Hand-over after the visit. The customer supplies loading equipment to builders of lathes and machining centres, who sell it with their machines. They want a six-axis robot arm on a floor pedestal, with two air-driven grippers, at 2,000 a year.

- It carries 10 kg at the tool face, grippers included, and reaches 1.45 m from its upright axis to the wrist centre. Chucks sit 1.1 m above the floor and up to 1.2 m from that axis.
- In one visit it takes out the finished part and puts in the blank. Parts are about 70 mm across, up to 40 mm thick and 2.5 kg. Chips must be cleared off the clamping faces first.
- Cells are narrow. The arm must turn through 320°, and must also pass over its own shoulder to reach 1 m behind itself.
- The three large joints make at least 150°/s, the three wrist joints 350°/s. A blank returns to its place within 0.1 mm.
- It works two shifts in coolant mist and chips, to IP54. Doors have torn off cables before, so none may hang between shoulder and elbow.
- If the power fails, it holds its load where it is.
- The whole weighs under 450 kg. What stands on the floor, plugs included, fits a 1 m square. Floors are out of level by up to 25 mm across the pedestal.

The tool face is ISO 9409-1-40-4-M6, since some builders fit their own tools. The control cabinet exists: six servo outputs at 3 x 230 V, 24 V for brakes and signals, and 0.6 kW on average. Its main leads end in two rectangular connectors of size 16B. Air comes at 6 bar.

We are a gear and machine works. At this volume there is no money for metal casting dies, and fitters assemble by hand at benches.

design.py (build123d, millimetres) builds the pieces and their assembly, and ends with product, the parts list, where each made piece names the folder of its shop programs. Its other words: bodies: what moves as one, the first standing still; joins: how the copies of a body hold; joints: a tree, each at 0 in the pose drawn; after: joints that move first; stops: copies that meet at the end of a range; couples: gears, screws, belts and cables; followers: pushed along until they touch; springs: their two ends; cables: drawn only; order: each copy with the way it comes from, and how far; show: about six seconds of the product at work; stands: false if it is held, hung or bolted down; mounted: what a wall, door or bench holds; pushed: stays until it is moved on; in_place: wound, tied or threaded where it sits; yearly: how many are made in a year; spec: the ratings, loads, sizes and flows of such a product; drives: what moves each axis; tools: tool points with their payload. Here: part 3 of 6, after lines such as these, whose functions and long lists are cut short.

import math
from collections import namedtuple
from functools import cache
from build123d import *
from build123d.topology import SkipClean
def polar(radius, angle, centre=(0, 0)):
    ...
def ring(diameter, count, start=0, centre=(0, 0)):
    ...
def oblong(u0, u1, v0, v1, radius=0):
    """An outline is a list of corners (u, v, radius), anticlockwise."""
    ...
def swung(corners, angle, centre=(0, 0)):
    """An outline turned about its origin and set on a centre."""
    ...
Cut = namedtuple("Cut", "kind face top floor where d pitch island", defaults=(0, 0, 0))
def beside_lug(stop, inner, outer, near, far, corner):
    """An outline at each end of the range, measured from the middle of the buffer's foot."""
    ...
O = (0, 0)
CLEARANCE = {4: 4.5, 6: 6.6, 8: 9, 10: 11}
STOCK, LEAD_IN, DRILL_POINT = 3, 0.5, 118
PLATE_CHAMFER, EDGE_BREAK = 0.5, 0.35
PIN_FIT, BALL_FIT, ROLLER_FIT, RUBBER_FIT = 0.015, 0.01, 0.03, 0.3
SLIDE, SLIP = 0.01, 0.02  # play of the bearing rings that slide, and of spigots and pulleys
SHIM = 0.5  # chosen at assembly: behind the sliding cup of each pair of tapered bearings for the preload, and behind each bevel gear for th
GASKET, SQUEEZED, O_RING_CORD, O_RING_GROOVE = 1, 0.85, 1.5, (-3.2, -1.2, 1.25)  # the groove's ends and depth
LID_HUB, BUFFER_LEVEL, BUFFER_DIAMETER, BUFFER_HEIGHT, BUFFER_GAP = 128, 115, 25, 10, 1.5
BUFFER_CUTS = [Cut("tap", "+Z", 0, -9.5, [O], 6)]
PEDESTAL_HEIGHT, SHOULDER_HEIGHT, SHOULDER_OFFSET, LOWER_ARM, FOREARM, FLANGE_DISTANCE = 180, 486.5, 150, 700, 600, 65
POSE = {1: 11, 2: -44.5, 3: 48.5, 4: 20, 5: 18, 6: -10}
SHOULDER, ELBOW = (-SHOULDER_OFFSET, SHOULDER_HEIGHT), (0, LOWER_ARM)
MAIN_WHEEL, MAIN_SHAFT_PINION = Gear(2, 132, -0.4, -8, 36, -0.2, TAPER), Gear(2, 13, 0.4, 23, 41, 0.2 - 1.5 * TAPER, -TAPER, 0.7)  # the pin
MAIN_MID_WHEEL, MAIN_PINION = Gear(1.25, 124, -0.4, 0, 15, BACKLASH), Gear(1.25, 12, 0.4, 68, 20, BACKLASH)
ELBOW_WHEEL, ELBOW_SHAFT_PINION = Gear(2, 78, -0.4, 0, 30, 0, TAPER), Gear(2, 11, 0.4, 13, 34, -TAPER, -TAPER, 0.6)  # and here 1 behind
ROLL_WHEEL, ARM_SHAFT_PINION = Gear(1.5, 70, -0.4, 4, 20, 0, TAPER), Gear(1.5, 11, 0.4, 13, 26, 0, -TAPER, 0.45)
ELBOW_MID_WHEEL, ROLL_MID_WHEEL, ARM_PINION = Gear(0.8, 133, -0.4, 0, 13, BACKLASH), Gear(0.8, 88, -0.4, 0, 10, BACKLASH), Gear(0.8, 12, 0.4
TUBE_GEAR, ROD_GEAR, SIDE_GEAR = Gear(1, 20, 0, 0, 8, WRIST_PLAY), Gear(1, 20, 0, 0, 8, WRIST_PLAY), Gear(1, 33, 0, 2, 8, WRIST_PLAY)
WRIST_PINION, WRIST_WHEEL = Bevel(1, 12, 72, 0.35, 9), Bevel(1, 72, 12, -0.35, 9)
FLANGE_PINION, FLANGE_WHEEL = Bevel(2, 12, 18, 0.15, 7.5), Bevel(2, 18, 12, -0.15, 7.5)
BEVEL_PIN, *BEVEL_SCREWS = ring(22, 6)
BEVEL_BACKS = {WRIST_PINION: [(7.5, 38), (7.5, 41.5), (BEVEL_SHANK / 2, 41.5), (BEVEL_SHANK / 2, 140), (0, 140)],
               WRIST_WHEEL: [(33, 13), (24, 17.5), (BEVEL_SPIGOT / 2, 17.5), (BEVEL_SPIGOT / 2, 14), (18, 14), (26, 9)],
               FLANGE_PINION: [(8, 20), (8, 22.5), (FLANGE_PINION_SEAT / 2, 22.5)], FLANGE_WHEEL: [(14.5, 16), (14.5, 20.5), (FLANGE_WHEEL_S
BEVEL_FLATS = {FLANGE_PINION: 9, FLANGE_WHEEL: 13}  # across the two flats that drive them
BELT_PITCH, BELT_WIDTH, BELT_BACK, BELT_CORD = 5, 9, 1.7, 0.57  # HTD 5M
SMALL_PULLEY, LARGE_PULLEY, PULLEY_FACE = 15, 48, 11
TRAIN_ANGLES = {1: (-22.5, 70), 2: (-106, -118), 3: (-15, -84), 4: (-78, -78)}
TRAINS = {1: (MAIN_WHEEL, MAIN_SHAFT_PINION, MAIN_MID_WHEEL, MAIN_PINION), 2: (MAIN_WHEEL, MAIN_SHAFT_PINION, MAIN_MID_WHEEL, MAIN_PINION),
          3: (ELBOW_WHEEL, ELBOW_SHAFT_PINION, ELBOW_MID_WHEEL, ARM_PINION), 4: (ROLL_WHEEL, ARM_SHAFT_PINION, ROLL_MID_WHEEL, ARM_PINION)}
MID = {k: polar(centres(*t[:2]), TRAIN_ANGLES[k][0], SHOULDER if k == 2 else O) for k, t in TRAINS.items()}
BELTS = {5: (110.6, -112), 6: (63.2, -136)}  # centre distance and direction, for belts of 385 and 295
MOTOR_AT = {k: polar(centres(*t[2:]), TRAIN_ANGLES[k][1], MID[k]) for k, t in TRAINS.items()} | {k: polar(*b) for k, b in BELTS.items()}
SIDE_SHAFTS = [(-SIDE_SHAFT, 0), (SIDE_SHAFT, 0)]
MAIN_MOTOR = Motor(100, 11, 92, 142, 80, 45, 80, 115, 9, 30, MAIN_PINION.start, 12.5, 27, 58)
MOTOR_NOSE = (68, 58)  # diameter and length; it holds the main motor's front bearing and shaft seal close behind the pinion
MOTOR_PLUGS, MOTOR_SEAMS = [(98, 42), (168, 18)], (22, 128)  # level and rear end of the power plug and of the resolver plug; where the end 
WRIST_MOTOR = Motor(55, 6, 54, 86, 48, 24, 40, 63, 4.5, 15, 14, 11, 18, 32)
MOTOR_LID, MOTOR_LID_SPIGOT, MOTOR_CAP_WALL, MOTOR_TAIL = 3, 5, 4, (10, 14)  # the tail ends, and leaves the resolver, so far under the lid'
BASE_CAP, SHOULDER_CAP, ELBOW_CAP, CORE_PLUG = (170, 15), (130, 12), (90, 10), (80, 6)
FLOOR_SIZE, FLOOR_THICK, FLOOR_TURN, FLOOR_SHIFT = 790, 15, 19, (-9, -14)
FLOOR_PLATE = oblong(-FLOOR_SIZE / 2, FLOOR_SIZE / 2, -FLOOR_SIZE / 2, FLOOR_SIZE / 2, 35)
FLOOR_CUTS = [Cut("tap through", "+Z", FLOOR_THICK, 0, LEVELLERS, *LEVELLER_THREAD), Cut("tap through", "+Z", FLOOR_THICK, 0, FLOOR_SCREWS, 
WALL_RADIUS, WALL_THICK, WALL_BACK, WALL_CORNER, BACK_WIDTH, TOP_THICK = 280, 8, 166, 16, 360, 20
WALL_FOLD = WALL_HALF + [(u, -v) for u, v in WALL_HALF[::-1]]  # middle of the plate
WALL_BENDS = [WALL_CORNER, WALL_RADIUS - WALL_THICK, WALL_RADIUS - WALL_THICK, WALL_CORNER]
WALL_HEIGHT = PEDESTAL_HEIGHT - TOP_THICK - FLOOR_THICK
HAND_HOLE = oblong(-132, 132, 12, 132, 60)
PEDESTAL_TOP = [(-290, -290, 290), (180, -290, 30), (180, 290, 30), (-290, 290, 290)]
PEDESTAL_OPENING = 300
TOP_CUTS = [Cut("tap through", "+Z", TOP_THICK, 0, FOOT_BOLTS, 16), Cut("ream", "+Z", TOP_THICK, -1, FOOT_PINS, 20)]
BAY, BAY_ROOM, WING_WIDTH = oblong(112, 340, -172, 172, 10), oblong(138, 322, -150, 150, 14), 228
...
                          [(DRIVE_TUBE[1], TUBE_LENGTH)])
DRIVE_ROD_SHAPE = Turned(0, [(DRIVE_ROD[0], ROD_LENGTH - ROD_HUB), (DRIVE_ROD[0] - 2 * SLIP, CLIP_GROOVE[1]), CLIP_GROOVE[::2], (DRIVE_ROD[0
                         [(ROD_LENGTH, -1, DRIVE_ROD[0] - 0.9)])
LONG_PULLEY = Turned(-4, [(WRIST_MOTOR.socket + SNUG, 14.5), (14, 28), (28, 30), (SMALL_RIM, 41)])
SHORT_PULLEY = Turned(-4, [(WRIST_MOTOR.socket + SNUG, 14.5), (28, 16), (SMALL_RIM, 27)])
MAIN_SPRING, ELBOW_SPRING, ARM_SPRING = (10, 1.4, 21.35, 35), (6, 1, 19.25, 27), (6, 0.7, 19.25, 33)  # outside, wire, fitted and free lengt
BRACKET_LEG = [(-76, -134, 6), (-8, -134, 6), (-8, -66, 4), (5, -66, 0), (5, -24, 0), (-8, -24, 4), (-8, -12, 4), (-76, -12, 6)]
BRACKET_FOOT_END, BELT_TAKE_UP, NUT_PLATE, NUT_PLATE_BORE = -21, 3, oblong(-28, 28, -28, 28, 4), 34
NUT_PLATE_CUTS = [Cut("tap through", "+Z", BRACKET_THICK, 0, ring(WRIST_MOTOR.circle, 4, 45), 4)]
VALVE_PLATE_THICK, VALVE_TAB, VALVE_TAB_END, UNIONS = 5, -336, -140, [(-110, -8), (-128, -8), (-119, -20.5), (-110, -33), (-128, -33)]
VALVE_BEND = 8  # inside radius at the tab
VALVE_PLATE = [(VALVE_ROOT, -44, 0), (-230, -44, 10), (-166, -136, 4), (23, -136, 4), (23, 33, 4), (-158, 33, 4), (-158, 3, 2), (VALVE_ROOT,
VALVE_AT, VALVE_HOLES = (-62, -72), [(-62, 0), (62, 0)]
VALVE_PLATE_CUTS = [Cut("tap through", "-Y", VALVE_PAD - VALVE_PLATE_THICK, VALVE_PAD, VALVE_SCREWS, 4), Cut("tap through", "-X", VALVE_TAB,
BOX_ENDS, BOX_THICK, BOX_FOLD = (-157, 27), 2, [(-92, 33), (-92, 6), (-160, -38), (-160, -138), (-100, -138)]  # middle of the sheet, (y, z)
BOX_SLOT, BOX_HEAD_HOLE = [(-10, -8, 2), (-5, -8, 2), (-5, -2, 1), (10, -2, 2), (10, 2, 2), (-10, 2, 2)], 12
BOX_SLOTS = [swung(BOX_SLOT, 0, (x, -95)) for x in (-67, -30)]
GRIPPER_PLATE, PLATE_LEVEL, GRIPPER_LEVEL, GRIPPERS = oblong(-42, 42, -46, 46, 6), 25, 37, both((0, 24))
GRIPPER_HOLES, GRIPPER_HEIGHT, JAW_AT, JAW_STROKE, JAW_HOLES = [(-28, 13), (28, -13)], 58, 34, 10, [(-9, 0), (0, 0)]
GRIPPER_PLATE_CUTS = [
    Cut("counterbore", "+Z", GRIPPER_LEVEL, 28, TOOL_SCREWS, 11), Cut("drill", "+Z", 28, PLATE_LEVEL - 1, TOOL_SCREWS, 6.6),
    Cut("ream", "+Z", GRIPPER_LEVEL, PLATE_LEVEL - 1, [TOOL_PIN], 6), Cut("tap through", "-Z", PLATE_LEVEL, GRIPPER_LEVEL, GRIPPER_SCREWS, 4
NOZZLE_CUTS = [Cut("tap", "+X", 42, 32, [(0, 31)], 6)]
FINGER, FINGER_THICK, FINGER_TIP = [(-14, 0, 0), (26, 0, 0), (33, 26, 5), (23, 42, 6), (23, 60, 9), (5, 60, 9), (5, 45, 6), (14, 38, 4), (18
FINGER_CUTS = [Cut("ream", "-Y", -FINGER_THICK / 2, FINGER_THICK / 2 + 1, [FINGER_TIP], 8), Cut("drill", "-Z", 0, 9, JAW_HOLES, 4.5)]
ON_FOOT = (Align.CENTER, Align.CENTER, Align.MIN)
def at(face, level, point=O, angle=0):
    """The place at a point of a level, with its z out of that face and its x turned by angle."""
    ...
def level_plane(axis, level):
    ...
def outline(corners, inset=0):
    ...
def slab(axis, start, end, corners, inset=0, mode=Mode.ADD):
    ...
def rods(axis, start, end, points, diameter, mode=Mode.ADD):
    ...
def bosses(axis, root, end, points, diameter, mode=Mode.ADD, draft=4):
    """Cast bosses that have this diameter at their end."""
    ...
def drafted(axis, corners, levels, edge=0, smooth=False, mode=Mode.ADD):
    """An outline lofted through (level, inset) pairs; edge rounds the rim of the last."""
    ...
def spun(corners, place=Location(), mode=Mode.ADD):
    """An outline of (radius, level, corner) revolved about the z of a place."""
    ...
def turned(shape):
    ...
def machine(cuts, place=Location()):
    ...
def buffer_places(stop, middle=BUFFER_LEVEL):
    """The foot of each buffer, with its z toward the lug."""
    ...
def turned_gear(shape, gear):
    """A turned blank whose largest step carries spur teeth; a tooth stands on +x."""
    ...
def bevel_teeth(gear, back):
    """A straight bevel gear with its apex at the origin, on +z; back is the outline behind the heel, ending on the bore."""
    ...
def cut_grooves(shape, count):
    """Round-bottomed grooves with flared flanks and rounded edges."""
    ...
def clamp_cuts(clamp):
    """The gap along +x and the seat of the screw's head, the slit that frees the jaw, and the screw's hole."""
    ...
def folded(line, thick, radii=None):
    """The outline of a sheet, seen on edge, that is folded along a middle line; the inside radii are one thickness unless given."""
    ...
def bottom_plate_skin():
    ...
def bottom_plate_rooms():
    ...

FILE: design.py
def make_bottom_plate():
    with BuildPart() as plate:
        add(bottom_plate_skin())
        add(bottom_plate_rooms(), mode=Mode.SUBTRACT)
        machine(BOTTOM_PLATE_CUTS)
    return plate.part


@cache
def shoulder_lid_skin():
    with BuildPart() as skin:
        drafted("Y", SHOULDER_LID, [(HOUSING_BACK - STOCK, 0), (LID_BACK + 1, 1)], edge=4)
        spun([(0, 95, 0), (88, 95, 0), (85, LID_HUB + STOCK, 8), (0, LID_HUB + STOCK, 0)], at("Y", 0, SHOULDER))
        for abutment in beside_lug(SHOULDER_STOP, -46, 18, -2, 24, 3):
            drafted("Y", abutment, [(95, -0.8), (LID_HUB + STOCK, 0)])
        bosses("Y", 95, 119, [MID[2]], 38)
    return skin.part


@cache
def shoulder_lid_rooms():
    with BuildPart() as room:
        spun([(0, HOUSING_BACK - STOCK, 0), (72, HOUSING_BACK - STOCK, 0), (70, 109, 3), (60, 110, 0), (58.5, LID_HUB + STOCK, 0), (0, LID_HUB + STOCK, 0)], at("Y", 0, SHOULDER))
    return room.part


def make_shoulder_lid():
    with BuildPart() as lid:
        add(shoulder_lid_skin())
        add(shoulder_lid_rooms(), mode=Mode.SUBTRACT)
        machine(SHOULDER_LID_CUTS)
        for place in buffer_places(SHOULDER_STOP):
            machine(BUFFER_CUTS, place)
    return lid.part


@cache
def teardrop_cover_skin():
    with BuildPart() as skin:
        drafted("Y", TEARDROP, [(BOX_FRONT + STOCK, 0), (COVER_FRONT, 1)], edge=6)
        for point, radius in (*((p, 11) for p in COVER_BOSSES), (COVER_DISC, 31)):
            spun([(0, -2, 0), (radius + 0.6, -2, 0), (radius, 10, 3), (0, 10, 0)], at("-Y", COVER_FRONT, point))
    return skin.part


@cache
def teardrop_cover_rooms():
    with BuildPart() as room:
        drafted("Y", TEARDROP, [(BOX_FRONT + STOCK, 20), (COVER_FRONT + 5, 22)])
        bosses("Y", COVER_FRONT + 2, -123, [*COVER_BOSSES, COVER_DISC], 16, Mode.SUBTRACT)
    return room.part


def make_teardrop_cover():
    with BuildPart() as cover:
        add(teardrop_cover_skin())
        add(teardrop_cover_rooms(), mode=Mode.SUBTRACT)
        machine(TEARDROP_CUTS)
    return cover.part


def arm_sections(wall):
    """Flat toward the frame, crowned on the outer side, widest at the parting."""
    return [Plane.XY.offset(z) * outline([(-half + 5, y0, 16), (half - 5, y0, 16), (half, ARM_PARTING, 60), (half - 8, y1, 32), (-half + 8, y1, 32), (-half, ARM_PARTING, 60)], wall)
            for z, half, y0, y1 in ARM_ROWS]


@cache
def lower_arm_skin():
    with BuildPart() as skin:
        loft(arm_sections(0))
        for point, r in zip((O, ELBOW), HUB_RADII):
            spun([(0, ARM_FACE, 0), (r - 2, ARM_FACE, 6), (r, ARM_PARTING, 0), (r - 4, ARM_BACK, 14), (0, ARM_BACK, 0)], at("Y", 0, point, 90 if point == ELBOW else -90))
        for point, face in zip((O, ELBOW), HUB_FACES):
            bosses("Y", ARM_FACE + 1, ARM_FACE - STOCK, [point], face - 4)
        for point, stop, end in ((SHOULDER_LUG, SHOULDER_STOP, SHOULDER_LUG_END), (ELBOW_LUG, ELBOW_STOP, ELBOW_LUG_END - STOCK)):
            drafted("Y", swung(oblong(-stop.lug, stop.lug, -LUG_HALF, LUG_HALF, 3), 0, point), [(138, -0.4), (end, 0.3)])
        bosses("Y", 138, 130, [GAUGE_PAD], 24)
        drafted("Y", GATE_PAD, [(ARM_PARTING - 14, 0.3), (ARM_PARTING, 0), (ARM_PARTING + 12, 0.3)])
    return skin.part


@cache
def lower_arm_rooms():
    with BuildPart() as rooms:
        loft(arm_sections(ARM_WALL))
        rods("Y", ARM_FACE, 163, [O], 140, Mode.SUBTRACT)
        rods("Y", ARM_FACE, 155, [ELBOW], 90, Mode.SUBTRACT)
        for point, floor, bore, room, cap in ((O, 163, 68, 162, SHOULDER_CAP), (ELBOW, 155, 39, 114, ELBOW_CAP)):
            mouth = cap[0] / 2 - STOCK
            spun([(0, ARM_FACE - STOCK, 0), (bore / 2, ARM_FACE - STOCK, 0), (bore / 2, floor, 0), (room / 2, floor, 6), (room / 2, 206, 6), (mouth, 206, 0), (mouth, ARM_BACK, 0), (0, ARM_BACK, 0)],
                 at("Y", 0, point, 90 if point == ELBOW else -90))
        rods("Y", ARM_FACE, 150, [PLUG_AT], CORE_PLUG[0] - 8)
        bosses("Y", 216, ARM_CLIP_LEVEL - 2, [ARM_CLIP, ARM_BOND], 14, Mode.SUBTRACT)
    return rooms.part


def make_lower_arm():
    with BuildPart() as arm:
        add(lower_arm_skin())
        add(lower_arm_rooms(), mode=Mode.SUBTRACT)
        machine(LOWER_ARM_CUTS + LOWER_ARM_JIG_CUTS)
    return arm.part


def crowned(levels, wall=0, front=0, back=1):
    """Insets for each side of the elbow's outline: the flat front has only its draft, and the back may draw in less than the rest."""
    return [(y, [wall + inset * share for share in (back, back, back, back, back, 1, 1, 1)] + [front + abs(y - levels[0][0]) / 50]) for y, inset in levels]


@cache
def elbow_skin():
    with BuildPart() as skin:
        drafted("Y", ELBOW_SHAPE, crowned(ELBOW_CROWN), smooth=True)
        drafted("Y", GEAR_LID, [(20, -1.5), (ELBOW_SIDE + STOCK, 0)])
    return skin.part


@cache
def nose_block():
    """The gear case of axis 4, which stands out of the housing's open side under the cover"""
    with BuildPart() as block:
        slab("X", -181, -113, NOSE_BLOCK)
        slab("X", -181, SADDLE_BACK - 1, SADDLE, -2)  # the land for the sponge strip, with its stock
        slab("X", -190, -100, oblong(SEAM, 100, -160, 70), mode=Mode.SUBTRACT)
    return block.part

@cache
def elbow_rooms():
    """The motor room and the gear chambers of axes 3 and 4"""
    with BuildPart() as rooms:
        drafted("Y", ELBOW_SHAPE, crowned([(SEAM - STOCK, 0), (42, 3), (62, 9), (79, 24)], ELBOW_WALL, 30))
        slab("X", -190, -113, oblong(-40, 100, -170, 100), mode=Mode.SUBTRACT)
        slab("Y", 56, 100, GEAR_LID, 1, Mode.SUBTRACT)
        rods("Y", WHEEL_3_FLOOR - ELBOW_WALL, 60, [O], WHEEL_3_ROOM + 6, Mode.SUBTRACT)
        rods("Y", MID_3_FLOOR - ELBOW_WALL, 60, [MID[3]], MID_3_ROOM + 2 * ELBOW_WALL, Mode.SUBTRACT)
        rods("Y", BRACKET_PAD - STOCK, 60, [O], 106, Mode.SUBTRACT)
        slab("Y", BRACKET_PAD - STOCK, 60, oblong(-55, -17, -66, -20, 8), mode=Mode.SUBTRACT)
        rods("Y", BRACKET_PAD - STOCK, 60, [*HARNESS_SCREWS, ELBOW_BOND], 20, Mode.SUBTRACT)
        rods("Y", HUB_3_FLOOR - ELBOW_WALL, 60, [MID[3]], HUB_3_ROOM + 2 * ELBOW_WALL, Mode.SUBTRACT)
        rods("Y", 16, 60, [MID[3]], 32, Mode.SUBTRACT)
        rods("Y", MOTOR_3_FACE - STOCK, 90, [MOTOR_AT[3]], 104, Mode.SUBTRACT)
        slab("Y", MOTOR_3_FACE - STOCK, 90, swung(oblong(30, 75, -28, 28), -38, MOTOR_AT[3]), mode=Mode.SUBTRACT)  # ties the motor's boss to the wall
        rods("Y", SEAM - STOCK, 0, COVER_SCREWS, 18, Mode.SUBTRACT)
        rods("Y", WHEEL_3_FLOOR + STOCK, ELBOW_SIDE + STOCK, [O], WHEEL_3_ROOM - 2 * STOCK)
        rods("Y", MID_3_FLOOR + STOCK, ELBOW_SIDE + STOCK, [MID[3]], MID_3_ROOM - 2 * STOCK)
        rods("Y", MID_3_FLOOR + STOCK, ELBOW_SIDE + STOCK, [MOTOR_AT[3]], 22)
        rods("Y", 0, 64, [O], 67)
        rods("X", -184, -142, [O], 112)
        rods("X", -184, -142, [MID[4]], 79)
        rods("X", -144, -105, [O], 51)
        rods("X", -184, -105, [MOTOR_AT[4]], WRIST_MOTOR.spigot - 2 * STOCK)
    return rooms.part


def make_elbow_housing():
    with BuildPart() as housing:
        add([elbow_skin(), nose_block()])
        add(elbow_rooms(), mode=Mode.SUBTRACT)
        machine(ELBOW_CUTS + ELBOW_JIG_CUTS)
    return housing.part


@cache
def gear_lid_skin():
    with BuildPart() as skin:
        drafted("Y", GEAR_LID, [(ELBOW_SIDE - STOCK, 0), (GEAR_LID_BACK + 2, 1)], edge=4)
        spun([(0, 98, 0), (59, 98, 0), (56, LID_HUB + STOCK, 6), (0, LID_HUB + STOCK, 0)], at("Y", 0))
        drafted("Y", ELBOW_ABUTMENT, [(98, -0.8), (LID_HUB + STOCK, 0)])
        bosses("Y", 98, 113, [MID[3]], 34)
    return skin.part


@cache
def gear_lid_rooms():
    with BuildPart() as room:
        spun([(0, ELBOW_SIDE - STOCK, 0), (47, ELBOW_SIDE - STOCK, 0), (46, 108, 3), (40, 109, 0), (38, LID_HUB + STOCK, 0), (0, LID_HUB + STOCK, 0)], at("Y", 0))
    return room.part


def make_gear_lid():
    with BuildPart() as lid:
        add(gear_lid_skin())
        add(gear_lid_rooms(), mode=Mode.SUBTRACT)
        machine(GEAR_LID_CUTS)
        for place in buffer_places(ELBOW_STOP):
            machine(BUFFER_CUTS, place)
    return lid.part


@cache
def front_plate_skin():
    with BuildPart() as skin:
        drafted("X", FRONT_PLATE, [(ELBOW_FRONT + STOCK, 0), (-190, 1.5)], edge=5)
        spun([(0, COLLAR_FRONT - STOCK, 0), (COLLAR_RADIUS - 3, COLLAR_FRONT - STOCK, 5), (COLLAR_RADIUS + 2, -185, 0), (0, -185, 0)], at("X", 0))
        bosses("X", -185, -198, [MID[4]], 28)
    return skin.part


@cache
def front_plate_rooms():
    with BuildPart() as room:
        spun([(0, COLLAR_FRONT - STOCK, 0), (35, COLLAR_FRONT - STOCK, 0), (38.5, ELBOW_FRONT + STOCK, 0), (0, ELBOW_FRONT + STOCK, 0)], at("X", 0))
    return room.part


def make_front_plate():
    with BuildPart() as plate:
        add(front_plate_skin())
        add(front_plate_rooms(), mode=Mode.SUBTRACT)
        machine(FRONT_PLATE_CUTS)
    return plate.part


@cache
def elbow_cover_rooms():
    with BuildPart() as room:
        drafted("Y", ELBOW_SHAPE, crowned([(SEAM + STOCK, 0), (-49, 2), (-66, 8.5), (COVER_SIDE + COVER_WALL, 23)], COVER_WALL, COVER_FRONT_WALL, 0.5))
        drafted("Y", BULGE, [(-52, COVER_WALL), (BULGE_SIDE + COVER_WALL, COVER_WALL + 5)])
        drafted("Y", RECESS, [(COVER_SIDE, -8), (RECESS_FLOOR + 6, -3)], mode=Mode.SUBTRACT)
        bosses("Y", -90, SEAM + STOCK, COVER_SCREWS, 17, Mode.SUBTRACT)
        bosses("Y", COVER_SIDE, -68.5, BOX_SCREWS + BRACKET_SCREWS, 14, Mode.SUBTRACT)
    return room.part


@cache
def elbow_cover_skin():
    with BuildPart() as skin:
        drafted("Y", ELBOW_SHAPE, crowned(COVER_CROWN, back=0.5))
        drafted("Y", BULGE, [(-52, 0), (BULGE_SIDE, 5)], edge=4)
        bosses("Y", COVER_SIDE + 2, VALVE_PAD - 2, BOX_SCREWS + BRACKET_SCREWS, 16)
        drafted("Y", RECESS, [(COVER_SIDE + 12, -8), (COVER_SIDE - 2, -7.5)], edge=1.5)  # raised rim
        drafted("Y", RECESS, [(COVER_SIDE - 3, -3.5), (RECESS_FLOOR, 0)], mode=Mode.SUBTRACT)
    return skin.part


def make_elbow_cover():
    with BuildPart() as cover:
        add(elbow_cover_skin())
        add(elbow_cover_rooms(), mode=Mode.SUBTRACT)
        machine(ELBOW_COVER_CUTS)
    return cover.part


@cache
def forearm_skin():
    with BuildPart() as skin:
        spun(TUBE_SHAPE, at("X", 0, O, 90))
        drafted("Y", TUBE_PAD, [(-18, 1), (0, 0), (18, 1)])
    return skin.part


@cache
def forearm_rooms():
    with BuildPart() as room:
        spun(TUBE_ROOM, at("X", 0, O, 90))
    return room.part


def make_forearm_tube():
    with BuildPart() as tube:
        add(forearm_skin())
        add(forearm_rooms(), mode=Mode.SUBTRACT)
        machine(FOREARM_CUTS)
    return tube.part


@cache
def fork_skin():
    with BuildPart() as skin:
        loft([Plane.YZ.offset(x) * outline(oblong(-wide, wide, -high, high, corner)) for x, wide, high, corner in FORK_ROWS])
        side = EAR_OUTSIDE + STOCK
        spun([(0, -side, 0), (EAR_RADIUS, -side, 0), (EAR_RADIUS + 1, 0, 0), (EAR_RADIUS, side, 0), (0, side, 0)], at("Y", 0))
        drafted("Y", oblong(40, 112, -4, 4, 2), [(1 - SPACER_BOSS, 0), (0, -2), (SPACER_BOSS - 1, 0)])  # side ribs
        for side in (-SPACER_BOSS, SPACER_BOSS):
            bosses("Y", 0, side, [SPACER_SCREW], 14)
    return skin.part


@cache
def fork_rooms():
    """The gap between the ears, which leaves a hood over each bevel pinion, and the hollow behind it."""
    with BuildPart() as rooms:
        slab("Y", -EAR_INSIDE - 0.5, EAR_INSIDE + 0.5, FORK_GAP)
        for side, point in zip((-1, 1), SIDE_SHAFTS):
            rods("Y", side * (EAR_INSIDE - 2), side * 30, [O], 46, Mode.SUBTRACT)
            spun([(0, HOOD_FRONT, 0), (11, HOOD_FRONT, 5), (11, 60, 0), (0, 60, 0)], at("X", 0, point, 90 - 90 * side), Mode.SUBTRACT)
        slab("X", FORK_HOLLOW, WRIST_BACK + STOCK, oblong(-10, 10, -26, 26, 8))
    return rooms.part


def make_wrist_fork():
    with BuildPart() as fork:
        add(fork_skin())
        add(fork_rooms(), mode=Mode.SUBTRACT)
        machine(FORK_CUTS)
        machine(GREASE_CUTS, GREASE_PORT)
        for place in buffer_places(TILT_STOP, 0):
            machine(TILT_BUFFER_CUTS, place)
    return fork.part


@cache
def tilt_housing_casting():
    with BuildPart() as housing:
        side, front = TILT_HALF + 2, TILT_FRONT - 2
        spun([(0, -side, 0), (TILT_BARREL - 0.5, -side, 0), (TILT_BARREL, 0, 0), (TILT_BARREL - 0.5, side, 0), (0, side, 0)], at("Y", 0))
        spun([(0, front - 2, 0), (TILT_NOSE, front - 2, 0), (TILT_NOSE, -2, 10), (16, 10, 0), (0, 10, 0)], at("X", 0, O, 45))
        drafted("Y", oblong(front, 30, -30, 30), [(-30, 0), (0, -0.8), (30, 0)], mode=Mode.INTERSECT)
    return housing.part


def make_tilt_housing():
    with BuildPart() as housing:
        add(tilt_housing_casting())
        machine(TILT_CUTS + TILT_JIG_CUTS)
    return housing.part


# ======== Sheet and plate


def make_floor_plate():
    with BuildPart() as plate:
        slab("Z", 0, FLOOR_THICK, FLOOR_PLATE)
        chamfer(plate.edges().group_by(Axis.Z)[-1], PLATE_CHAMFER)
        machine(FLOOR_CUTS)
    return plate.part


def make_pedestal_wall():
    with BuildPart() as wall:
        slab("Z", 0, WALL_HEIGHT, folded(WALL_FOLD, WALL_THICK, WALL_BENDS))
    return wall.part


def make_pedestal_back():
    with BuildPart() as back:
        slab("Z", 0, WALL_THICK, oblong(-BACK_WIDTH / 2, BACK_WIDTH / 2, 0, WALL_HEIGHT))
        slab("Z", 0, WALL_THICK, HAND_HOLE, mode=Mode.SUBTRACT)
    return back.part


def make_pedestal_top():
    with BuildPart() as top:
        slab("Z", 0, TOP_THICK, PEDESTAL_TOP)
        rods("Z", 0, TOP_THICK, [O], PEDESTAL_OPENING, Mode.SUBTRACT)
        chamfer(top.edges().filter_by(Plane.XY), PLATE_CHAMFER)
        machine(TOP_CUTS)
    return top.part


def make_base_lid():
    with BuildPart() as lid:
        slab("Z", 0, LID_THICK, BASE_LID)
        chamfer(lid.edges().filter_by(Plane.XY), PLATE_CHAMFER)
        rods("Z", 0, LID_THICK, BASE_LID_SCREWS, CLEARANCE[6], Mode.SUBTRACT)
    return lid.part


def gasket(outside, inside, width, screws, gaps=()):
    """A flat ring with an eye round each screw"""
    with BuildPart() as flat:
        slab("Z", 0, GASKET, outside)
        slab("Z", 0, GASKET, inside, width, Mode.SUBTRACT)
        rods("Z", 0, GASKET, screws, 14)
        rods("Z", 0, GASKET, screws, CLEARANCE[6], Mode.SUBTRACT)
        for gap in gaps:
            slab("Z", 0, GASKET, gap, mode=Mode.SUBTRACT)
    return flat.part


def make_base_gasket():
    return gasket(oblong(116, BASE_BACK + 2, -169, 169, 8), BAY_ROOM, 0, BASE_LID_SCREWS)


def make_teardrop_gasket():
    return gasket(TEARDROP, TEARDROP, 7, TEARDROP_SCREWS)


def make_elbow_gasket():
    """Its two ends butt against the sponge strip, which closes the ring."""
    gaps = [oblong(-190, ELBOW_FRONT + 1, -150, 80), oblong(-190, SADDLE_BACK + 3, SADDLE_FOOT - STRIP_SQUEEZED, SADDLE_TOP + STRIP_SQUEEZED)]
    return gasket(ELBOW_SHAPE, ELBOW_SHAPE, [ELBOW_WALL + 2] * 8 + [COVER_FRONT_WALL], COVER_SCREWS, gaps)


def pressure_ring(size, screws, hole):
    with BuildPart() as plate:
        rods("Z", 0, RING_THICK, [O], size[0])
        rods("Z", 0, RING_THICK, [O], size[1], Mode.SUBTRACT)
        rods("Z", 0, RING_THICK, screws, hole, Mode.SUBTRACT)
    return plate.part


def make_shoulder_pressure_ring():
    return pressure_ring(SHOULDER_RING, SHOULDER_AXLE_SCREWS, CLEARANCE[10])


def make_elbow_pressure_ring():
    return pressure_ring(ELBOW_RING, ELBOW_AXLE_SCREWS, CLEARANCE[8])


def make_stop_pawl():
    with BuildPart() as pawl:
        slab("Z", 0, PAWL_THICK, PAWL)
        machine(PAWL_CUTS)
    return pawl.part


def make_wrist_wheel_shim():
    with BuildPart() as foil:
        rods("Z", 0, SHIM, *WHEEL_SHIM[0])
        for points, diameter in WHEEL_SHIM[1:]:
            rods("Z", 0, SHIM, points, diameter, Mode.SUBTRACT)
    return foil.part


def make_option_plate():
    with BuildPart() as plate:
        slab("Z", 0, LID_THICK, OPTION_PLATE)
        rods("Z", 0, LID_THICK, OPTION_SCREWS, CLEARANCE[4], Mode.SUBTRACT)
    return plate.part


def make_measurement_board():
    with BuildPart() as board:
        slab("Z", 0, BOARD_THICK, oblong(-BOARD_SIZE[0] / 2, BOARD_SIZE[0] / 2, -BOARD_SIZE[1] / 2, BOARD_SIZE[1] / 2))
        rods("Z", 0, BOARD_THICK, BOARD_HOLES, 4.3, Mode.SUBTRACT)
    return board.part


def motor_slots():
    """Each wrist motor slides along its belt to tension it."""
    with BuildSketch() as slots:
        for axis, (_, direction) in BELTS.items():
            for points, width in (([MOTOR_AT[axis]], WRIST_MOTOR.spigot + 0.4), (MOTOR_SCREWS[axis], CLEARANCE[4])):
                with Locations(*points):
                    SlotCenterToCenter(BELT_TAKE_UP, width, direction)
    return slots.sketch


def make_motor_bracket():
    (root, z0, _), (_, z1, _) = BRACKET_LEG[3:5]
    x, y = BRACKET_FACE - BRACKET_THICK / 2, BRACKET_PAD - BRACKET_THICK / 2
    with BuildPart() as bracket:
        slab("X", BRACKET_FACE - BRACKET_THICK, BRACKET_FACE, BRACKET_LEG)
        slab("Z", z0, z1, folded([(x, root - 1), (x, y), (BRACKET_FOOT_END, y)], BRACKET_THICK))
        extrude(level_plane("X", BRACKET_FACE) * motor_slots(), -BRACKET_THICK, mode=Mode.SUBTRACT)
        rods("Y", BRACKET_PAD - BRACKET_THICK, BRACKET_PAD, BRACKET_FOOT_SCREWS, CLEARANCE[6], Mode.SUBTRACT)
    return bracket.part


def make_harness_plate():
    with BuildPart() as plate:
        slab("Z", 0, LID_THICK, HARNESS_PLATE)
        rods("Z", 0, LID_THICK, [O], HARNESS_HOLE, Mode.SUBTRACT)
        rods("Z", 0, LID_THICK, [ELBOW_CLIP], CLINCH_HOLE, Mode.SUBTRACT)
        rods("Z", 0, LID_THICK, HARNESS_SCREWS, CLEARANCE[6], Mode.SUBTRACT)
    return plate.part


def make_nut_plate():
    with BuildPart() as plate:
        slab("Z", 0, BRACKET_THICK, NUT_PLATE)
        rods("Z", 0, BRACKET_THICK, [O], NUT_PLATE_BORE, Mode.SUBTRACT)
        machine(NUT_PLATE_CUTS)
    return plate.part


def make_valve_plate():
    (root, z0, _), (_, z1, _), thick = VALVE_PLATE[0], VALVE_PLATE[-1], VALVE_PLATE_THICK
    x, y = VALVE_TAB + thick / 2, VALVE_PAD - thick / 2
    with BuildPart() as plate:
        slab("Y", VALVE_PAD - thick, VALVE_PAD, VALVE_PLATE)
        slab("Z", z0, z1, folded([(root + 1, y), (x, y), (x, VALVE_TAB_END)], thick, [VALVE_BEND]))
        rods("Y", VALVE_PAD - thick, VALVE_PAD, BOX_SCREWS + BRACKET_SCREWS, CLEARANCE[6], Mode.SUBTRACT)
        machine(VALVE_PLATE_CUTS)
    return plate.part


def make_valve_box():
    back, front = BOX_FOLD[0][0], BOX_FOLD[2][0]
    with BuildPart() as box:
        slab("X", *BOX_ENDS, folded(BOX_FOLD, BOX_THICK))
        rods("Y", back - BOX_THICK, back + BOX_THICK, BOX_SCREWS, CLEARANCE[6], Mode.SUBTRACT)
        rods("Y", back - BOX_THICK, back + BOX_THICK, BRACKET_SCREWS[:2], BOX_HEAD_HOLE, Mode.SUBTRACT)
        for slot in BOX_SLOTS:
            slab("Y", front - BOX_THICK, front + BOX_THICK, slot, mode=Mode.SUBTRACT)
    return box.part


def make_gripper_plate():
    with BuildPart() as plate:
        slab("Z", PLATE_LEVEL, GRIPPER_LEVEL, GRIPPER_PLATE)
        machine(GRIPPER_PLATE_CUTS + NOZZLE_CUTS)
    return plate.part


def make_finger():
    with BuildPart() as finger:
        slab("Y", -FINGER_THICK / 2, FINGER_THICK / 2, FINGER)
        machine(FINGER_CUTS)
    return finger.part


# ======== Axles, shafts, gears and pulleys


def turned_piece(shape, cuts=(), gear=None, grooves=0):
    with BuildPart() as piece:
        if gear:
            turned_gear(shape, gear)
        else:
            turned(shape)
        if cuts:
            machine(cuts)
        if grooves:
            cut_grooves(shape, grooves)
    return piece.part


def sleeve(outside, bore, length):
    with BuildPart() as piece:
        Cylinder(outside / 2, length, align=ON_FOOT)
        if bore:
            Hole(bore / 2)
    return piece.part


def make_base_axle():
    return turned_piece(BASE_AXLE, BASE_AXLE_CUTS)


def make_shoulder_axle():
    return turned_piece(SHOULDER_AXLE, SHOULDER_AXLE_CUTS)


def make_elbow_axle():
    return turned_piece(ELBOW_AXLE, ELBOW_AXLE_CUTS)


def make_forearm_axle():
    return turned_piece(ROLL_AXLE, ROLL_AXLE_CUTS + ROLL_AXLE_JIG_CUTS)


def make_main_final_wheel():
    return turned_piece(MAIN_WHEEL_BLANK, MAIN_WHEEL_CUTS, MAIN_WHEEL)


def make_main_pinion_shaft():
    return turned_piece(MAIN_SHAFT, gear=MAIN_SHAFT_PINION)


def make_main_intermediate_wheel():
    return turned_piece(MAIN_MID_BLANK, gear=MAIN_MID_WHEEL)


def make_main_motor_pinion():
    return turned_piece(MAIN_PINION_BLANK, gear=MAIN_PINION)


def make_elbow_final_wheel():
    return turned_piece(ELBOW_WHEEL_BLANK, ELBOW_WHEEL_CUTS, ELBOW_WHEEL)

def make_forearm_final_wheel():
    return turned_piece(ROLL_WHEEL_BLANK, ROLL_WHEEL_CUTS, ROLL_WHEEL)


def parallel_key():
    with BuildPart() as key:
        with BuildSketch(at("+X", KEY_FLOOR, KEY_AT, 90)):
            SlotOverall(KEY_LENGTH, KEY_SIZE)
        extrude(amount=KEY_SIZE)
    return key.part


def make_elbow_pinion_shaft():
    with BuildPart() as shaft:
        turned_gear(ELBOW_SHAFT, ELBOW_SHAFT_PINION)
        add(parallel_key(), mode=Mode.SUBTRACT, clean=False)
    return shaft.part


def make_arm_pinion_shaft():
    return turned_piece(ARM_SHAFT, gear=ARM_SHAFT_PINION)


def make_elbow_intermediate_wheel():
    keyway = Cut("pocket", "+Z", ELBOW_MID_BLANK.bore[-1][1], 0, oblong(0, KEYWAY_TOP, -KEY_SIZE / 2, KEY_SIZE / 2))
    return turned_piece(ELBOW_MID_BLANK, [keyway], ELBOW_MID_WHEEL)


def make_forearm_intermediate_wheel():
    return turned_piece(ROLL_MID_BLANK, gear=ROLL_MID_WHEEL)


def make_arm_motor_pinion():
    return turned_piece(ARM_PINION_BLANK, gear=ARM_PINION)


def make_tube_gear():
    return turned_piece(TUBE_GEAR_BLANK, gear=TUBE_GEAR)


def make_rod_gear():
    return turned_piece(ROD_GEAR_BLANK, gear=ROD_GEAR)


def make_side_gear():
    return turned_piece(SIDE_GEAR_BLANK, gear=SIDE_GEAR)


def make_tube_pulley():
    return turned_piece(TUBE_PULLEY, clamp_cuts(TUBE_CLAMP), grooves=LARGE_PULLEY)


def make_rod_pulley():
    return turned_piece(ROD_PULLEY, clamp_cuts(ROD_CLAMP), grooves=LARGE_PULLEY)


def make_long_motor_pulley():
    return turned_piece(LONG_PULLEY, grooves=SMALL_PULLEY)


def make_short_motor_pulley():
    return turned_piece(SHORT_PULLEY, grooves=SMALL_PULLEY)


def make_drive_trunnion():
    return turned_piece(DRIVE_TRUNNION, TRUNNION_CUTS)


def make_idler_trunnion():
    return turned_piece(IDLER_TRUNNION)


def make_idler_shaft():
    return turned_piece(IDLER_SHAFT, IDLER_FLATS + IDLER_CUTS)


def make_wrist_cover():
    return turned_piece(WRIST_COVER, WRIST_COVER_CUTS)


def make_tool_flange():
    return turned_piece(TOOL_FLANGE, TOOL_FLANGE_CUTS)


def make_flange_spacer():
    return turned_piece(FLANGE_SPACER)


def make_flange_sleeve():
    return turned_piece(FLANGE_SLEEVE)


def make_side_spacer():
    return turned_piece(SIDE_SPACER)


def make_stop_pin():
    return turned_piece(STOP_PIN_SHAPE)


def make_tool_adapter():
    return turned_piece(TOOL_ADAPTER, ADAPTER_CUTS)


def make_drive_tube():
    return turned_piece(DRIVE_TUBE_SHAPE)


def make_drive_rod():
    return turned_piece(DRIVE_ROD_SHAPE)


def make_thrust_disc():
    return sleeve(THRUST_DISC[0], 0, THRUST_DISC[1])


def make_main_preload_spring():
    outside, wire, fitted, _ = MAIN_SPRING
    return sleeve(outside, outside - 2 * wire, fitted)


def make_elbow_preload_spring():
    outside, wire, fitted, _ = ELBOW_SPRING
    return sleeve(outside, outside - 2 * wire, fitted)


def make_arm_preload_spring():
    outside, wire, fitted, _ = ARM_SPRING
    return sleeve(outside, outside - 2 * wire, fitted)


# ======== Bought parts, to their catalogue sizes

CAP_HEADS = {3: (5.5, 2.5), 4: (7, 3), 6: (10, 5), 8: (13, 6), 10: (16, 8), 12: (18, 10), 16: (24, 14)}  # head and key


def hexagon(flats, start, end, mode=Mode.ADD):
    slab("Z", start, end, [(*p, 0) for p in ring(flats / math.cos(math.radians(30)), 6)], mode=mode)


@cache
def cap_screw(size, length):
    head, key = CAP_HEADS[size]
    with BuildPart() as screw:
        turned(Turned(-length, [(size, 0), (head, size)]))
        hexagon(key, 0.45 * size, size, Mode.SUBTRACT)
    return screw.part


@cache
def button_screw(size, length):
    with BuildPart() as screw:
        spun([(0, -length, 0), (size / 2, -length, 0), (size / 2, 0, 0), (0.875 * size, 0, 0), (0.875 * size, 0.55 * size, 0.47 * size), (0, 0.55 * size, 0)])
        hexagon(size * 2 / 3, 0.2 * size, size, Mode.SUBTRACT)
    return screw.part


@cache
def set_screw(size, length):
    with BuildPart() as screw:
        turned(Turned(-length, [(size, 0)]))
        hexagon(size / 2, -size / 2, 0, Mode.SUBTRACT)
    return screw.part


@cache
def cone_point_screw(size, length):
    return turned_piece(Turned(-length, [(size, 0)], cones=[(-length, 0.45 * size, 0.1 * size)]), [Cut("pocket", "+Z", 0, -size / 2, [(*p, 0) for p in ring(size / math.sqrt(3), 6)])])


@cache
def countersunk_screw(size, length):
    """The top of its head is at the origin."""
    head = 1.12 * size
    with BuildPart() as screw:
        spun([(0, -length, 0), (size / 2, -length, 0), (size / 2, size / 2 - head, 0), (head, 0, 0), (0, 0, 0)])
        hexagon(0.625 * size, -0.4 * size, 0, Mode.SUBTRACT)
    return screw.part


def end_washer(size):
    (outside, thick), head, hole = END_WASHER, 1.12 * size, CLEARANCE[size] / 2
    with BuildPart() as washer:
        spun([(hole, 0, 0), (outside / 2, 0, 0), (outside / 2, thick, 0.5), (head, thick, 0), (hole, thick - head + hole, 0)])
    return washer.part


@cache
def nut(size, flats, height):
    with BuildPart() as piece:
        hexagon(flats, 0, height)
        Hole(size / 2)
    return piece.part


@cache
def round_part(start, *steps, bore=0, flats=None, socket=None):
    """Plugs, pins, buffers and fittings: steps of (diameter, up to level), with a hexagon or a socket as (flats, from, to)."""
    with BuildPart() as piece:
        turned(Turned(start, steps))
        if flats:
            hexagon(*flats)
        if socket:
            hexagon(*socket, Mode.SUBTRACT)
        if bore:
            Hole(bore / 2)
    return piece.part


@cache
def ball(diameter):
    with BuildPart() as piece:
        Sphere(diameter / 2)
    return piece.part


def ring_part(size, section, fit=0):
    """A ring whose section is given in shares of its radial and axial width; a rubber one is sold oversize by its fit."""
    bore, outside = size.bore - fit, size.outside + fit
    with BuildPart() as piece:
        spun([(bore / 2 + share * (outside - bore) / 2, along * size.width, 0) for share, along in section])
    return piece.part


@cache
def diamond_pin(diameter, shank, length):
    """Relieved along x above its shank, so that it locates only across the line to its round partner."""
    with BuildPart() as pin:
        rods("Z", 0, shank, [O], diameter + PIN_FIT)
        rods("Z", shank, length, [O], diameter - SLIP)
        chamfer(pin.edges().group_by(Axis.Z)[0] + pin.edges().group_by(Axis.Z)[-1], LEAD_IN)
        for side in (1, -1):
            relief = [(0.1, -0.55), (0.55, -0.55), (0.55, 0.55), (0.1, 0.55), (0.38, 0)]
            slab("Z", shank, length, [(side * u * diameter, side * v * diameter, 0) for u, v in relief], mode=Mode.SUBTRACT)
    return pin.part


def second_pin(face, level, pins):
    first, second = (at(face, level, p) for p in pins)
    return Location(Plane(second.position, first.position - second.position, second.z_axis.direction))


@cache
def taper_cone(size):
    return ring_part(size, [(0, 0), (0.4, 0), (0.4, 0.15), (0.839, 0.2), (0.629, 0.9), (0.2, 0.9), (0.2, 1), (0, 1)])


@cache
def taper_cup(size):
    return ring_part(size, [(0.84, 0.2), (1, 0.2), (1, 1), (0.6, 1)])


@cache
def inner_ring(size):
    return ring_part(size, [(0, 0), (0.32, 0), (0.32, 1), (0, 1)])


@cache
def outer_ring(size):
    return ring_part(size, [(0.33, 0.05), (0.7, 0.05), (0.7, 0), (1, 0), (1, 1), (0.7, 1), (0.7, 0.95), (0.33, 0.95)])


def shim(size):
    return sleeve(size.outside - 0.3, round(0.35 * size.bore + 0.65 * size.outside), SHIM)


def o_ring(motor):
    with BuildPart() as seal:
        Torus(motor.spigot / 2 - O_RING_GROOVE[2] + O_RING_CORD / 2, O_RING_CORD / 2)
    return seal.part


@cache
def harness_clip(bundle):
    """The screw's hole is at the origin, and the cables run along y."""
    reach, height = CLIP_REACH[bundle], CLIP_HEIGHT[bundle]
    with BuildPart() as clip:
        slab("Z", 0, 2, oblong(-reach, 7.5, -7.5, 7.5))
        rods("Y", -7.5, 7.5, [(-reach, height)], 2 * height - 0.4)
        rods("Y", -7.5, 7.5, [(-reach, height)], bundle, Mode.SUBTRACT)
        rods("Z", 0, 2, [O], CLEARANCE[6], Mode.SUBTRACT)
    return clip.part


def ring_grommet(hole, thick):
    """Its slit closes as the barb passes the hole, and it springs open behind the plate."""
    r, (barb, lead) = hole / 2, GROMMET_BARB
    with BuildPart() as grommet:
        spun([(r - GROMMET_WALL, -thick - lead, 1), (r - barb / 3, -thick - lead, 0), (r + barb, -thick, 0), (r, -thick, 0), (r, 0, 0), (r + GROMMET_WALL, 0, 0),
              (r + GROMMET_WALL, GROMMET_RIM, 0), (r - GROMMET_WALL, GROMMET_RIM, 2)])
        slab("Z", -thick - lead, GROMMET_RIM, oblong(0, hole, -GROMMET_SLIT / 2, GROMMET_SLIT / 2), mode=Mode.SUBTRACT)
    return grommet.part


@cache
def lead_grommet():
    """It slides into its slot along y, with a lip on each side of the wall."""
    (width, depth), wall, lip = LEAD_SLOT, 8, 2.5
    with BuildPart() as grommet:
        slab("X", -wall / 2, wall / 2, oblong(BOX_FRONT, BOX_FRONT + depth, -(width + RUBBER_FIT) / 2, (width + RUBBER_FIT) / 2))
        for side in (-1, 1):
            slab("X", side * wall / 2, side * (wall / 2 + lip), oblong(BOX_FRONT, BOX_FRONT + depth + lip, -width / 2 - lip, width / 2 + lip))
        for y, lead in LEAD_HOLES:
            rods("X", -wall, wall, [(y, 0)], lead, Mode.SUBTRACT)
    return grommet.part


def sponge_strip():
    front = ELBOW_FRONT + 1
    with BuildPart() as strip:
        slab("X", front, front + STRIP_WIDTH, SADDLE, -STRIP_THICK)
        slab("X", front, front + STRIP_WIDTH, SADDLE, mode=Mode.SUBTRACT)
        split(bisect_by=Plane.XZ.offset(-SEAM))
    return strip.part


@cache
def needle_bearing(size):
    return sleeve(size.outside, size.bore + 0.03, size.width)


@cache
def lip_seal(size):
    return ring_part(size, [(0.15, 0), (1, 0), (1, 1), (0.75, 1), (0.75, 0.25), (0.35, 0.25), (0.35, 0.85), (0, 0.85), (0, 0.65), (0.15, 0.5)], RUBBER_FIT)


@cache
def sealing_cap(diameter, width, fit=RUBBER_FIT):
    return turned_piece(Turned(-width, [(diameter + fit, 0)], [(diameter - 6, -3), (0, 0)]))


def motor_section(width, corner):
    half = width / 2
    return [(*polar(math.hypot(half, half - corner), quarter + side * math.degrees(math.atan2(half - corner, half))), 2) for quarter in range(0, 360, 90) for side in (-1, 1)]


@cache
def motor_stator(size):
    """Mounting face on z = 0 and shaft to -z; brake and resolver sit under the round cap; the plugs are on +x."""
    end = size.length + size.cap_length
    rim = end - MOTOR_LID
    with BuildPart() as motor:
        slab("Z", size.plate, size.length, motor_section(size.body, 0.2 * size.body))
        rods("Z", size.plate, size.length, ring(size.circle, 4, 45), 1.9 * size.hole, Mode.SUBTRACT)
        slab("Z", 0, size.plate, motor_section(size.flange, 0.06 * size.flange))
        rods("Z", 0, size.plate, ring(size.circle, 4, 45), size.hole, Mode.SUBTRACT)
        low, high, depth = O_RING_GROOVE
        for start, stop, less in ((-3.9, low, 0.02), (low, high, 2 * depth), (high, 0, 0.02))[::-1]:
            rods("Z", start, stop, [O], size.spigot - less)
        spun([(0, size.length, 0), (size.cap / 2 + 2, size.length, 0), (size.cap / 2 + 2, size.length + 5, 0), (size.cap / 2, size.length + 5, 0), (size.cap / 2, rim, 0), (0, rim, 0)])
        if size == MAIN_MOTOR:
            spun([(0, -MOTOR_NOSE[1], 0), (MOTOR_NOSE[0] / 2, -MOTOR_NOSE[1], 3), (MOTOR_NOSE[0] / 2, 0, 0), (0, 0, 0)])
            for level in MOTOR_SEAMS:
                seam = outline(oblong(-size.flange, size.flange, -size.flange, size.flange)) - outline(motor_section(size.body, 0.2 * size.body), 0.6)
                extrude(Pos(0, 0, level) * seam, 1, mode=Mode.SUBTRACT)
            for level, back in MOTOR_PLUGS:
                slab("X", 30, 52, oblong(-26, back - 10, level - 15, level + 15, 3))
                slab("Y", -28, back, oblong(50, 75, level - 12, level + 12, 4))
                slab("Y", -42, -28, oblong(48, 77, level - 15, level + 15, 5))
                slab("Y", -70, -42, oblong(50, 75, level - 12.5, level + 12.5, 8))
        else:
            slab("X", size.cap / 2 - 6, size.cap / 2 + 9, oblong(-11, 11, size.length + 7, rim, 2))
        rods("Z", -size.stub, rim, [O], size.shaft + 0.06, Mode.SUBTRACT)
        rods("Z", end - MOTOR_TAIL[1], rim, [O], size.cap - 2 * MOTOR_CAP_WALL, Mode.SUBTRACT)
        rods("Z", 15.9, size.length - 19.9, [O], size.rotor + 1, Mode.SUBTRACT)
    return motor.part


@cache
def motor_lid(size):
    """It screws into the cap, over the resolver."""
    end = size.length + size.cap_length
    rim = end - MOTOR_LID
    with BuildPart() as lid:
        spun([(0, rim, 0), (size.cap / 2, rim, 0), (size.cap / 2, end, MOTOR_LID), (0, end, 0)])
        rods("Z", rim - MOTOR_LID_SPIGOT, rim, [O], size.cap - 2 * MOTOR_CAP_WALL)
    return lid.part


@cache
def motor_rotor(size):
    tail = size.length + size.cap_length - MOTOR_TAIL[0]
    outside = [(size.shaft, 16), (size.rotor, size.length - 20), (size.shaft, tail)]
    return turned_piece(Turned(-size.stub, outside, [(size.socket, size.depth - size.stub), (0, tail)]))


@cache
def bevel_gear(gear):
    with BuildPart() as piece:
        bevel_teeth(gear, BEVEL_BACKS[gear])
        if gear in BEVEL_FLATS:
            (bore, back), flat = BEVEL_BACKS[gear][-1], BEVEL_FLATS[gear] / 2
            for angle in (0, 180):
                slab("Z", back - 8, back, swung(oblong(flat, bore + 0.5, -0.7 * bore, 0.7 * bore), angle))
        if gear == FLANGE_PINION:  # topped, to pass the trunnion's seat
            rods("Z", 0, TILT_HALF, [O], TRUNNION_SEAT - 1, Mode.INTERSECT)
        if gear == WRIST_WHEEL:
            rods("Z", 0, BEVEL_WEB, BEVEL_SCREWS, CLEARANCE[4], Mode.SUBTRACT)
            rods("Z", 0, BEVEL_WEB, [BEVEL_PIN], 5, Mode.SUBTRACT)
    return piece.part


def timing_belt(axis):
    distance, large, small = BELTS[axis][0], LARGE_RIM / 2, SMALL_RIM / 2
    leaves = math.degrees(math.acos((large - small) / distance))
    with BuildPart() as belt:
        with BuildSketch():
            for extra, mode in ((BELT_BACK, Mode.ADD), (0, Mode.SUBTRACT)):
                with BuildLine():
                    wide = CenterArc(O, large + extra, leaves, 360 - 2 * leaves)
                    narrow = CenterArc((distance, 0), small + extra, -leaves, 2 * leaves)
                    Line(wide @ 1, narrow @ 0)
                    Line(narrow @ 1, wide @ 0)
                make_face(mode=mode)
        extrude(amount=BELT_WIDTH)
    return belt.part


@cache
def connector_housing():
    """Bulkhead housing of a heavy rectangular connector, with its locking lever."""
    with BuildPart() as housing:
        slab("Z", 0, 4, oblong(-56.5, 56.5, -21.5, 21.5, 4))
        slab("Z", 4, 27, oblong(-46.5, 46.5, -20, 20, 4))
        slab("Z", -12, 0, oblong(-39, 39, -17, 17, 3))
        rods("Z", 0, 4, INLET_HOLES, CLEARANCE[4], Mode.SUBTRACT)
        rods("X", -42, 42, [(-21, 20), (21, 20)], 8)
        rods("Y", -25, 25, [(0, 19)], 14)
        for side in (-1, 1):
            slab("Y", side * 22, side * 24, [(-8, 12, 3), (66, 20, 4), (66, 29, 4), (9, 27, 4), (6, 42, 5), (-8, 42, 5)])
            rods("Y", side * 22, side * 27, [(-1, 35)], 9)
        rods("Y", -23, 23, [(61, 24.5)], 7)
    return housing.part


@cache
def connector_hood(gland):
    with BuildPart() as hood:
        drafted("Z", oblong(-46.5, 46.5, -21, 21, 5), [(27, 0), (94, 2)], edge=2.5)
        slab("X", 40, 54, [(*p, 1) for p in ring(gland + 8, 6, 30, (0, HOOD_OUTLET))])
        spun([(0, 50, 0), (gland / 2 - 2, 50, 0), (gland / 2 - 2, 60, 0), (gland / 2, 60, 0), (gland / 2, 92, 4), (0, 92, 0)], at("X", 0, (0, HOOD_OUTLET)))
    return hood.part


@cache
def elbow_fitting(thread, body, height, outlet, reach):
    """An angled plug or push-in fitting on its stud; the outlet points to -y."""
    with BuildPart() as fitting:
        turned(Turned(-6, [(thread, 0), (body + 3, 5), (body, height)]))
        rods("Y", -reach, 0, [(0, height - outlet / 2 - 2)], outlet)
    return fitting.part


def brake_release():
    with BuildPart() as unit:
        drafted("Z", oblong(-37, 37, -20, 20, 6), [(0, 0), (9, 1.5)], edge=2)
        rods("Z", -14, 0, [O], 18)
        machine([Cut("counterbore", "+Z", 9, 4, RELEASE_HOLES, 8), Cut("drill", "+Z", 4, -1, RELEASE_HOLES, CLEARANCE[4])])
    return unit.part


def battery():
    with BuildPart() as pack:
        slab("Z", 0, 3, oblong(-10, 10, -47, 47, 4))
        slab("Z", 0, 36, oblong(-17, 17, -32, 32, 6))
        rods("Z", 0, 3, BATTERY_HOLES, CLEARANCE[4], Mode.SUBTRACT)
    return pack.part


def valve_block():
    with BuildPart() as block:
        slab("Z", 0, 7, oblong(-68, 68, -30, 30, 3))
        slab("Z", 7, 22, oblong(-54, 54, -30, 30, 2))
        for low, high in ((6.25, 28.25), (-16.75, 5.25), (-28.25, -17.75)):  # one valve for each gripper, and the nozzle's
            slab("Z", 22, 48, oblong(-50, 50, low, high))
        rods("Z", 0, 7, VALVE_HOLES, CLEARANCE[4], Mode.SUBTRACT)
    return block.part


JAW_SECTION = [(-8, -16, 0), (8, -16, 0), (8, -8, 0), (6, -8, 0), (6, 0, 0), (-6, 0, 0), (-6, -8, 0), (-8, -8, 0)]


@cache
def gripper_body():
    with BuildPart() as body:
        slab("Z", 0, 32, oblong(-37, 37, -21, 21, 2))
        slab("Z", 32, GRIPPER_HEIGHT, oblong(-52, 52, -21, 21, 2))
        for side in (-1, 1):
            guide = [(u, v + GRIPPER_HEIGHT + 2, r) for u, v, r in JAW_SECTION]
            slab("X", side * (JAW_AT - 14 - JAW_STROKE), side * (JAW_AT + 14), guide, -0.04, Mode.SUBTRACT)
            rods("Y", side * 21, side * 18, [(-25, 26), (25, 26), (0, 45)], 6, Mode.SUBTRACT)
        slab("X", 37, 50, oblong(-17, 17, 3, 29, 2))  # the piloted check valve, over both ports
        machine([Cut("counterbore", "+Z", GRIPPER_HEIGHT, 6, GRIPPER_HOLES, 8), Cut("drill", "+Z", 6, -1, GRIPPER_HOLES, CLEARANCE[4])])
    return body.part


@cache
def gripper_jaw():
    with BuildPart() as jaw:
        slab("X", -14, 14, JAW_SECTION)
        rods("Z", -11, 0, JAW_HOLES, 4, Mode.SUBTRACT)
    return jaw.part


def blow_nozzle():
    with BuildPart() as nozzle:
        turned(Turned(-8, [(6, 0), (11, 26)]))
        spun([(0, -8, 0), (4, -8, 0), (4, 14, 0), (7, 14, 0), (7, 34, 0), (3.5, 34, 0), (2, 78, 0), (0, 78, 0)], Pos(0, 0, 17) * Rot(0, 45, 0))
    return nozzle.part


# ======== Where each link stands

PEDESTAL = Rot(0, 0, -POSE[1])
FLOOR = PEDESTAL * Rot(0, 0, FLOOR_TURN) * Pos(*FLOOR_SHIFT)
FRAME = Pos(0, 0, PEDESTAL_HEIGHT)
BASE = FRAME * PEDESTAL
LOWER = FRAME * Pos(-SHOULDER_OFFSET, 0, SHOULDER_HEIGHT) * Rot(0, -POSE[2], 0)
UPPER = LOWER * Pos(0, 0, LOWER_ARM) * Rot(0, -POSE[3], 0)
FORE = UPPER * Pos(-FOREARM, 0, 0) * Rot(-POSE[4], 0, 0)
TILT = FORE * Rot(0, -POSE[5], 0)
TOOL = TILT * at("-X", -FLANGE_DISTANCE, O, 90) * Rot(0, 0, POSE[6])
INLETS = [BASE * SLOPE * Pos(*p) for p in HOODS]
JAWS = [TOOL * at("Z", GRIPPER_LEVEL + GRIPPER_HEIGHT + 2, p, turn) * Pos(JAW_AT, 0) for p in GRIPPERS for turn in (0, 180)]
MOTORS = {1: FRAME * at("+Z", MOTOR_PAD, MOTOR_AT[1], -90), 2: FRAME * at("-Y", MOTOR_2_FACE, MOTOR_AT[2], 90),
          3: UPPER * at("-Y", MOTOR_3_FACE, MOTOR_AT[3], 90), 4: UPPER * at("+X", MOTOR_4_FACE, MOTOR_AT[4], 180),
          5: UPPER * at("+X", BRACKET_FACE, MOTOR_AT[5]), 6: UPPER * at("+X", BRACKET_FACE, MOTOR_AT[6], 90)}


def clamp_screw(clamp):
    return at("+Y", CLAMP_HEAD, (clamp.screw, (clamp.end + clamp.root) / 2))


def in_mesh(gear, angle, mate, direction):
    """The angle of a tooth of the mate, which lies in that direction from a gear with a tooth at this angle."""
    return direction + 180 + 180 / mate.teeth - (angle - direction) * gear.teeth / mate.teeth


SHAFT_TURN = {k: in_mesh(TRAINS[k][0], angle, TRAINS[k][1], TRAIN_ANGLES[k][0]) for k, angle in {1: -POSE[1], 2: POSE[2], 3: 0, 4: 0}.items()}
PINION_TURN = {k: in_mesh(train[2], SHAFT_TURN[k] if k == 3 else 0, train[3], TRAIN_ANGLES[k][1]) for k, train in TRAINS.items()}
SHAFTS = {1: FRAME * at("+Z", 171, MID[1], SHAFT_TURN[1]), 2: FRAME * at("+Y", 2, MID[2], SHAFT_TURN[2]),
          3: UPPER * at("-Y", 104, MID[3], SHAFT_TURN[3]), 4: UPPER * at("+X", -190, MID[4], SHAFT_TURN[4])}
MAIN_BEARINGS = [FRAME * at("+Z", 256), FRAME * at("-Y", 20, SHOULDER), FRAME * at("+Y", HOUSING_BACK, SHOULDER)]
ARM_BEARINGS = [UPPER * at("-Y", BEARING_3), UPPER * at("-X", ELBOW_FRONT)]
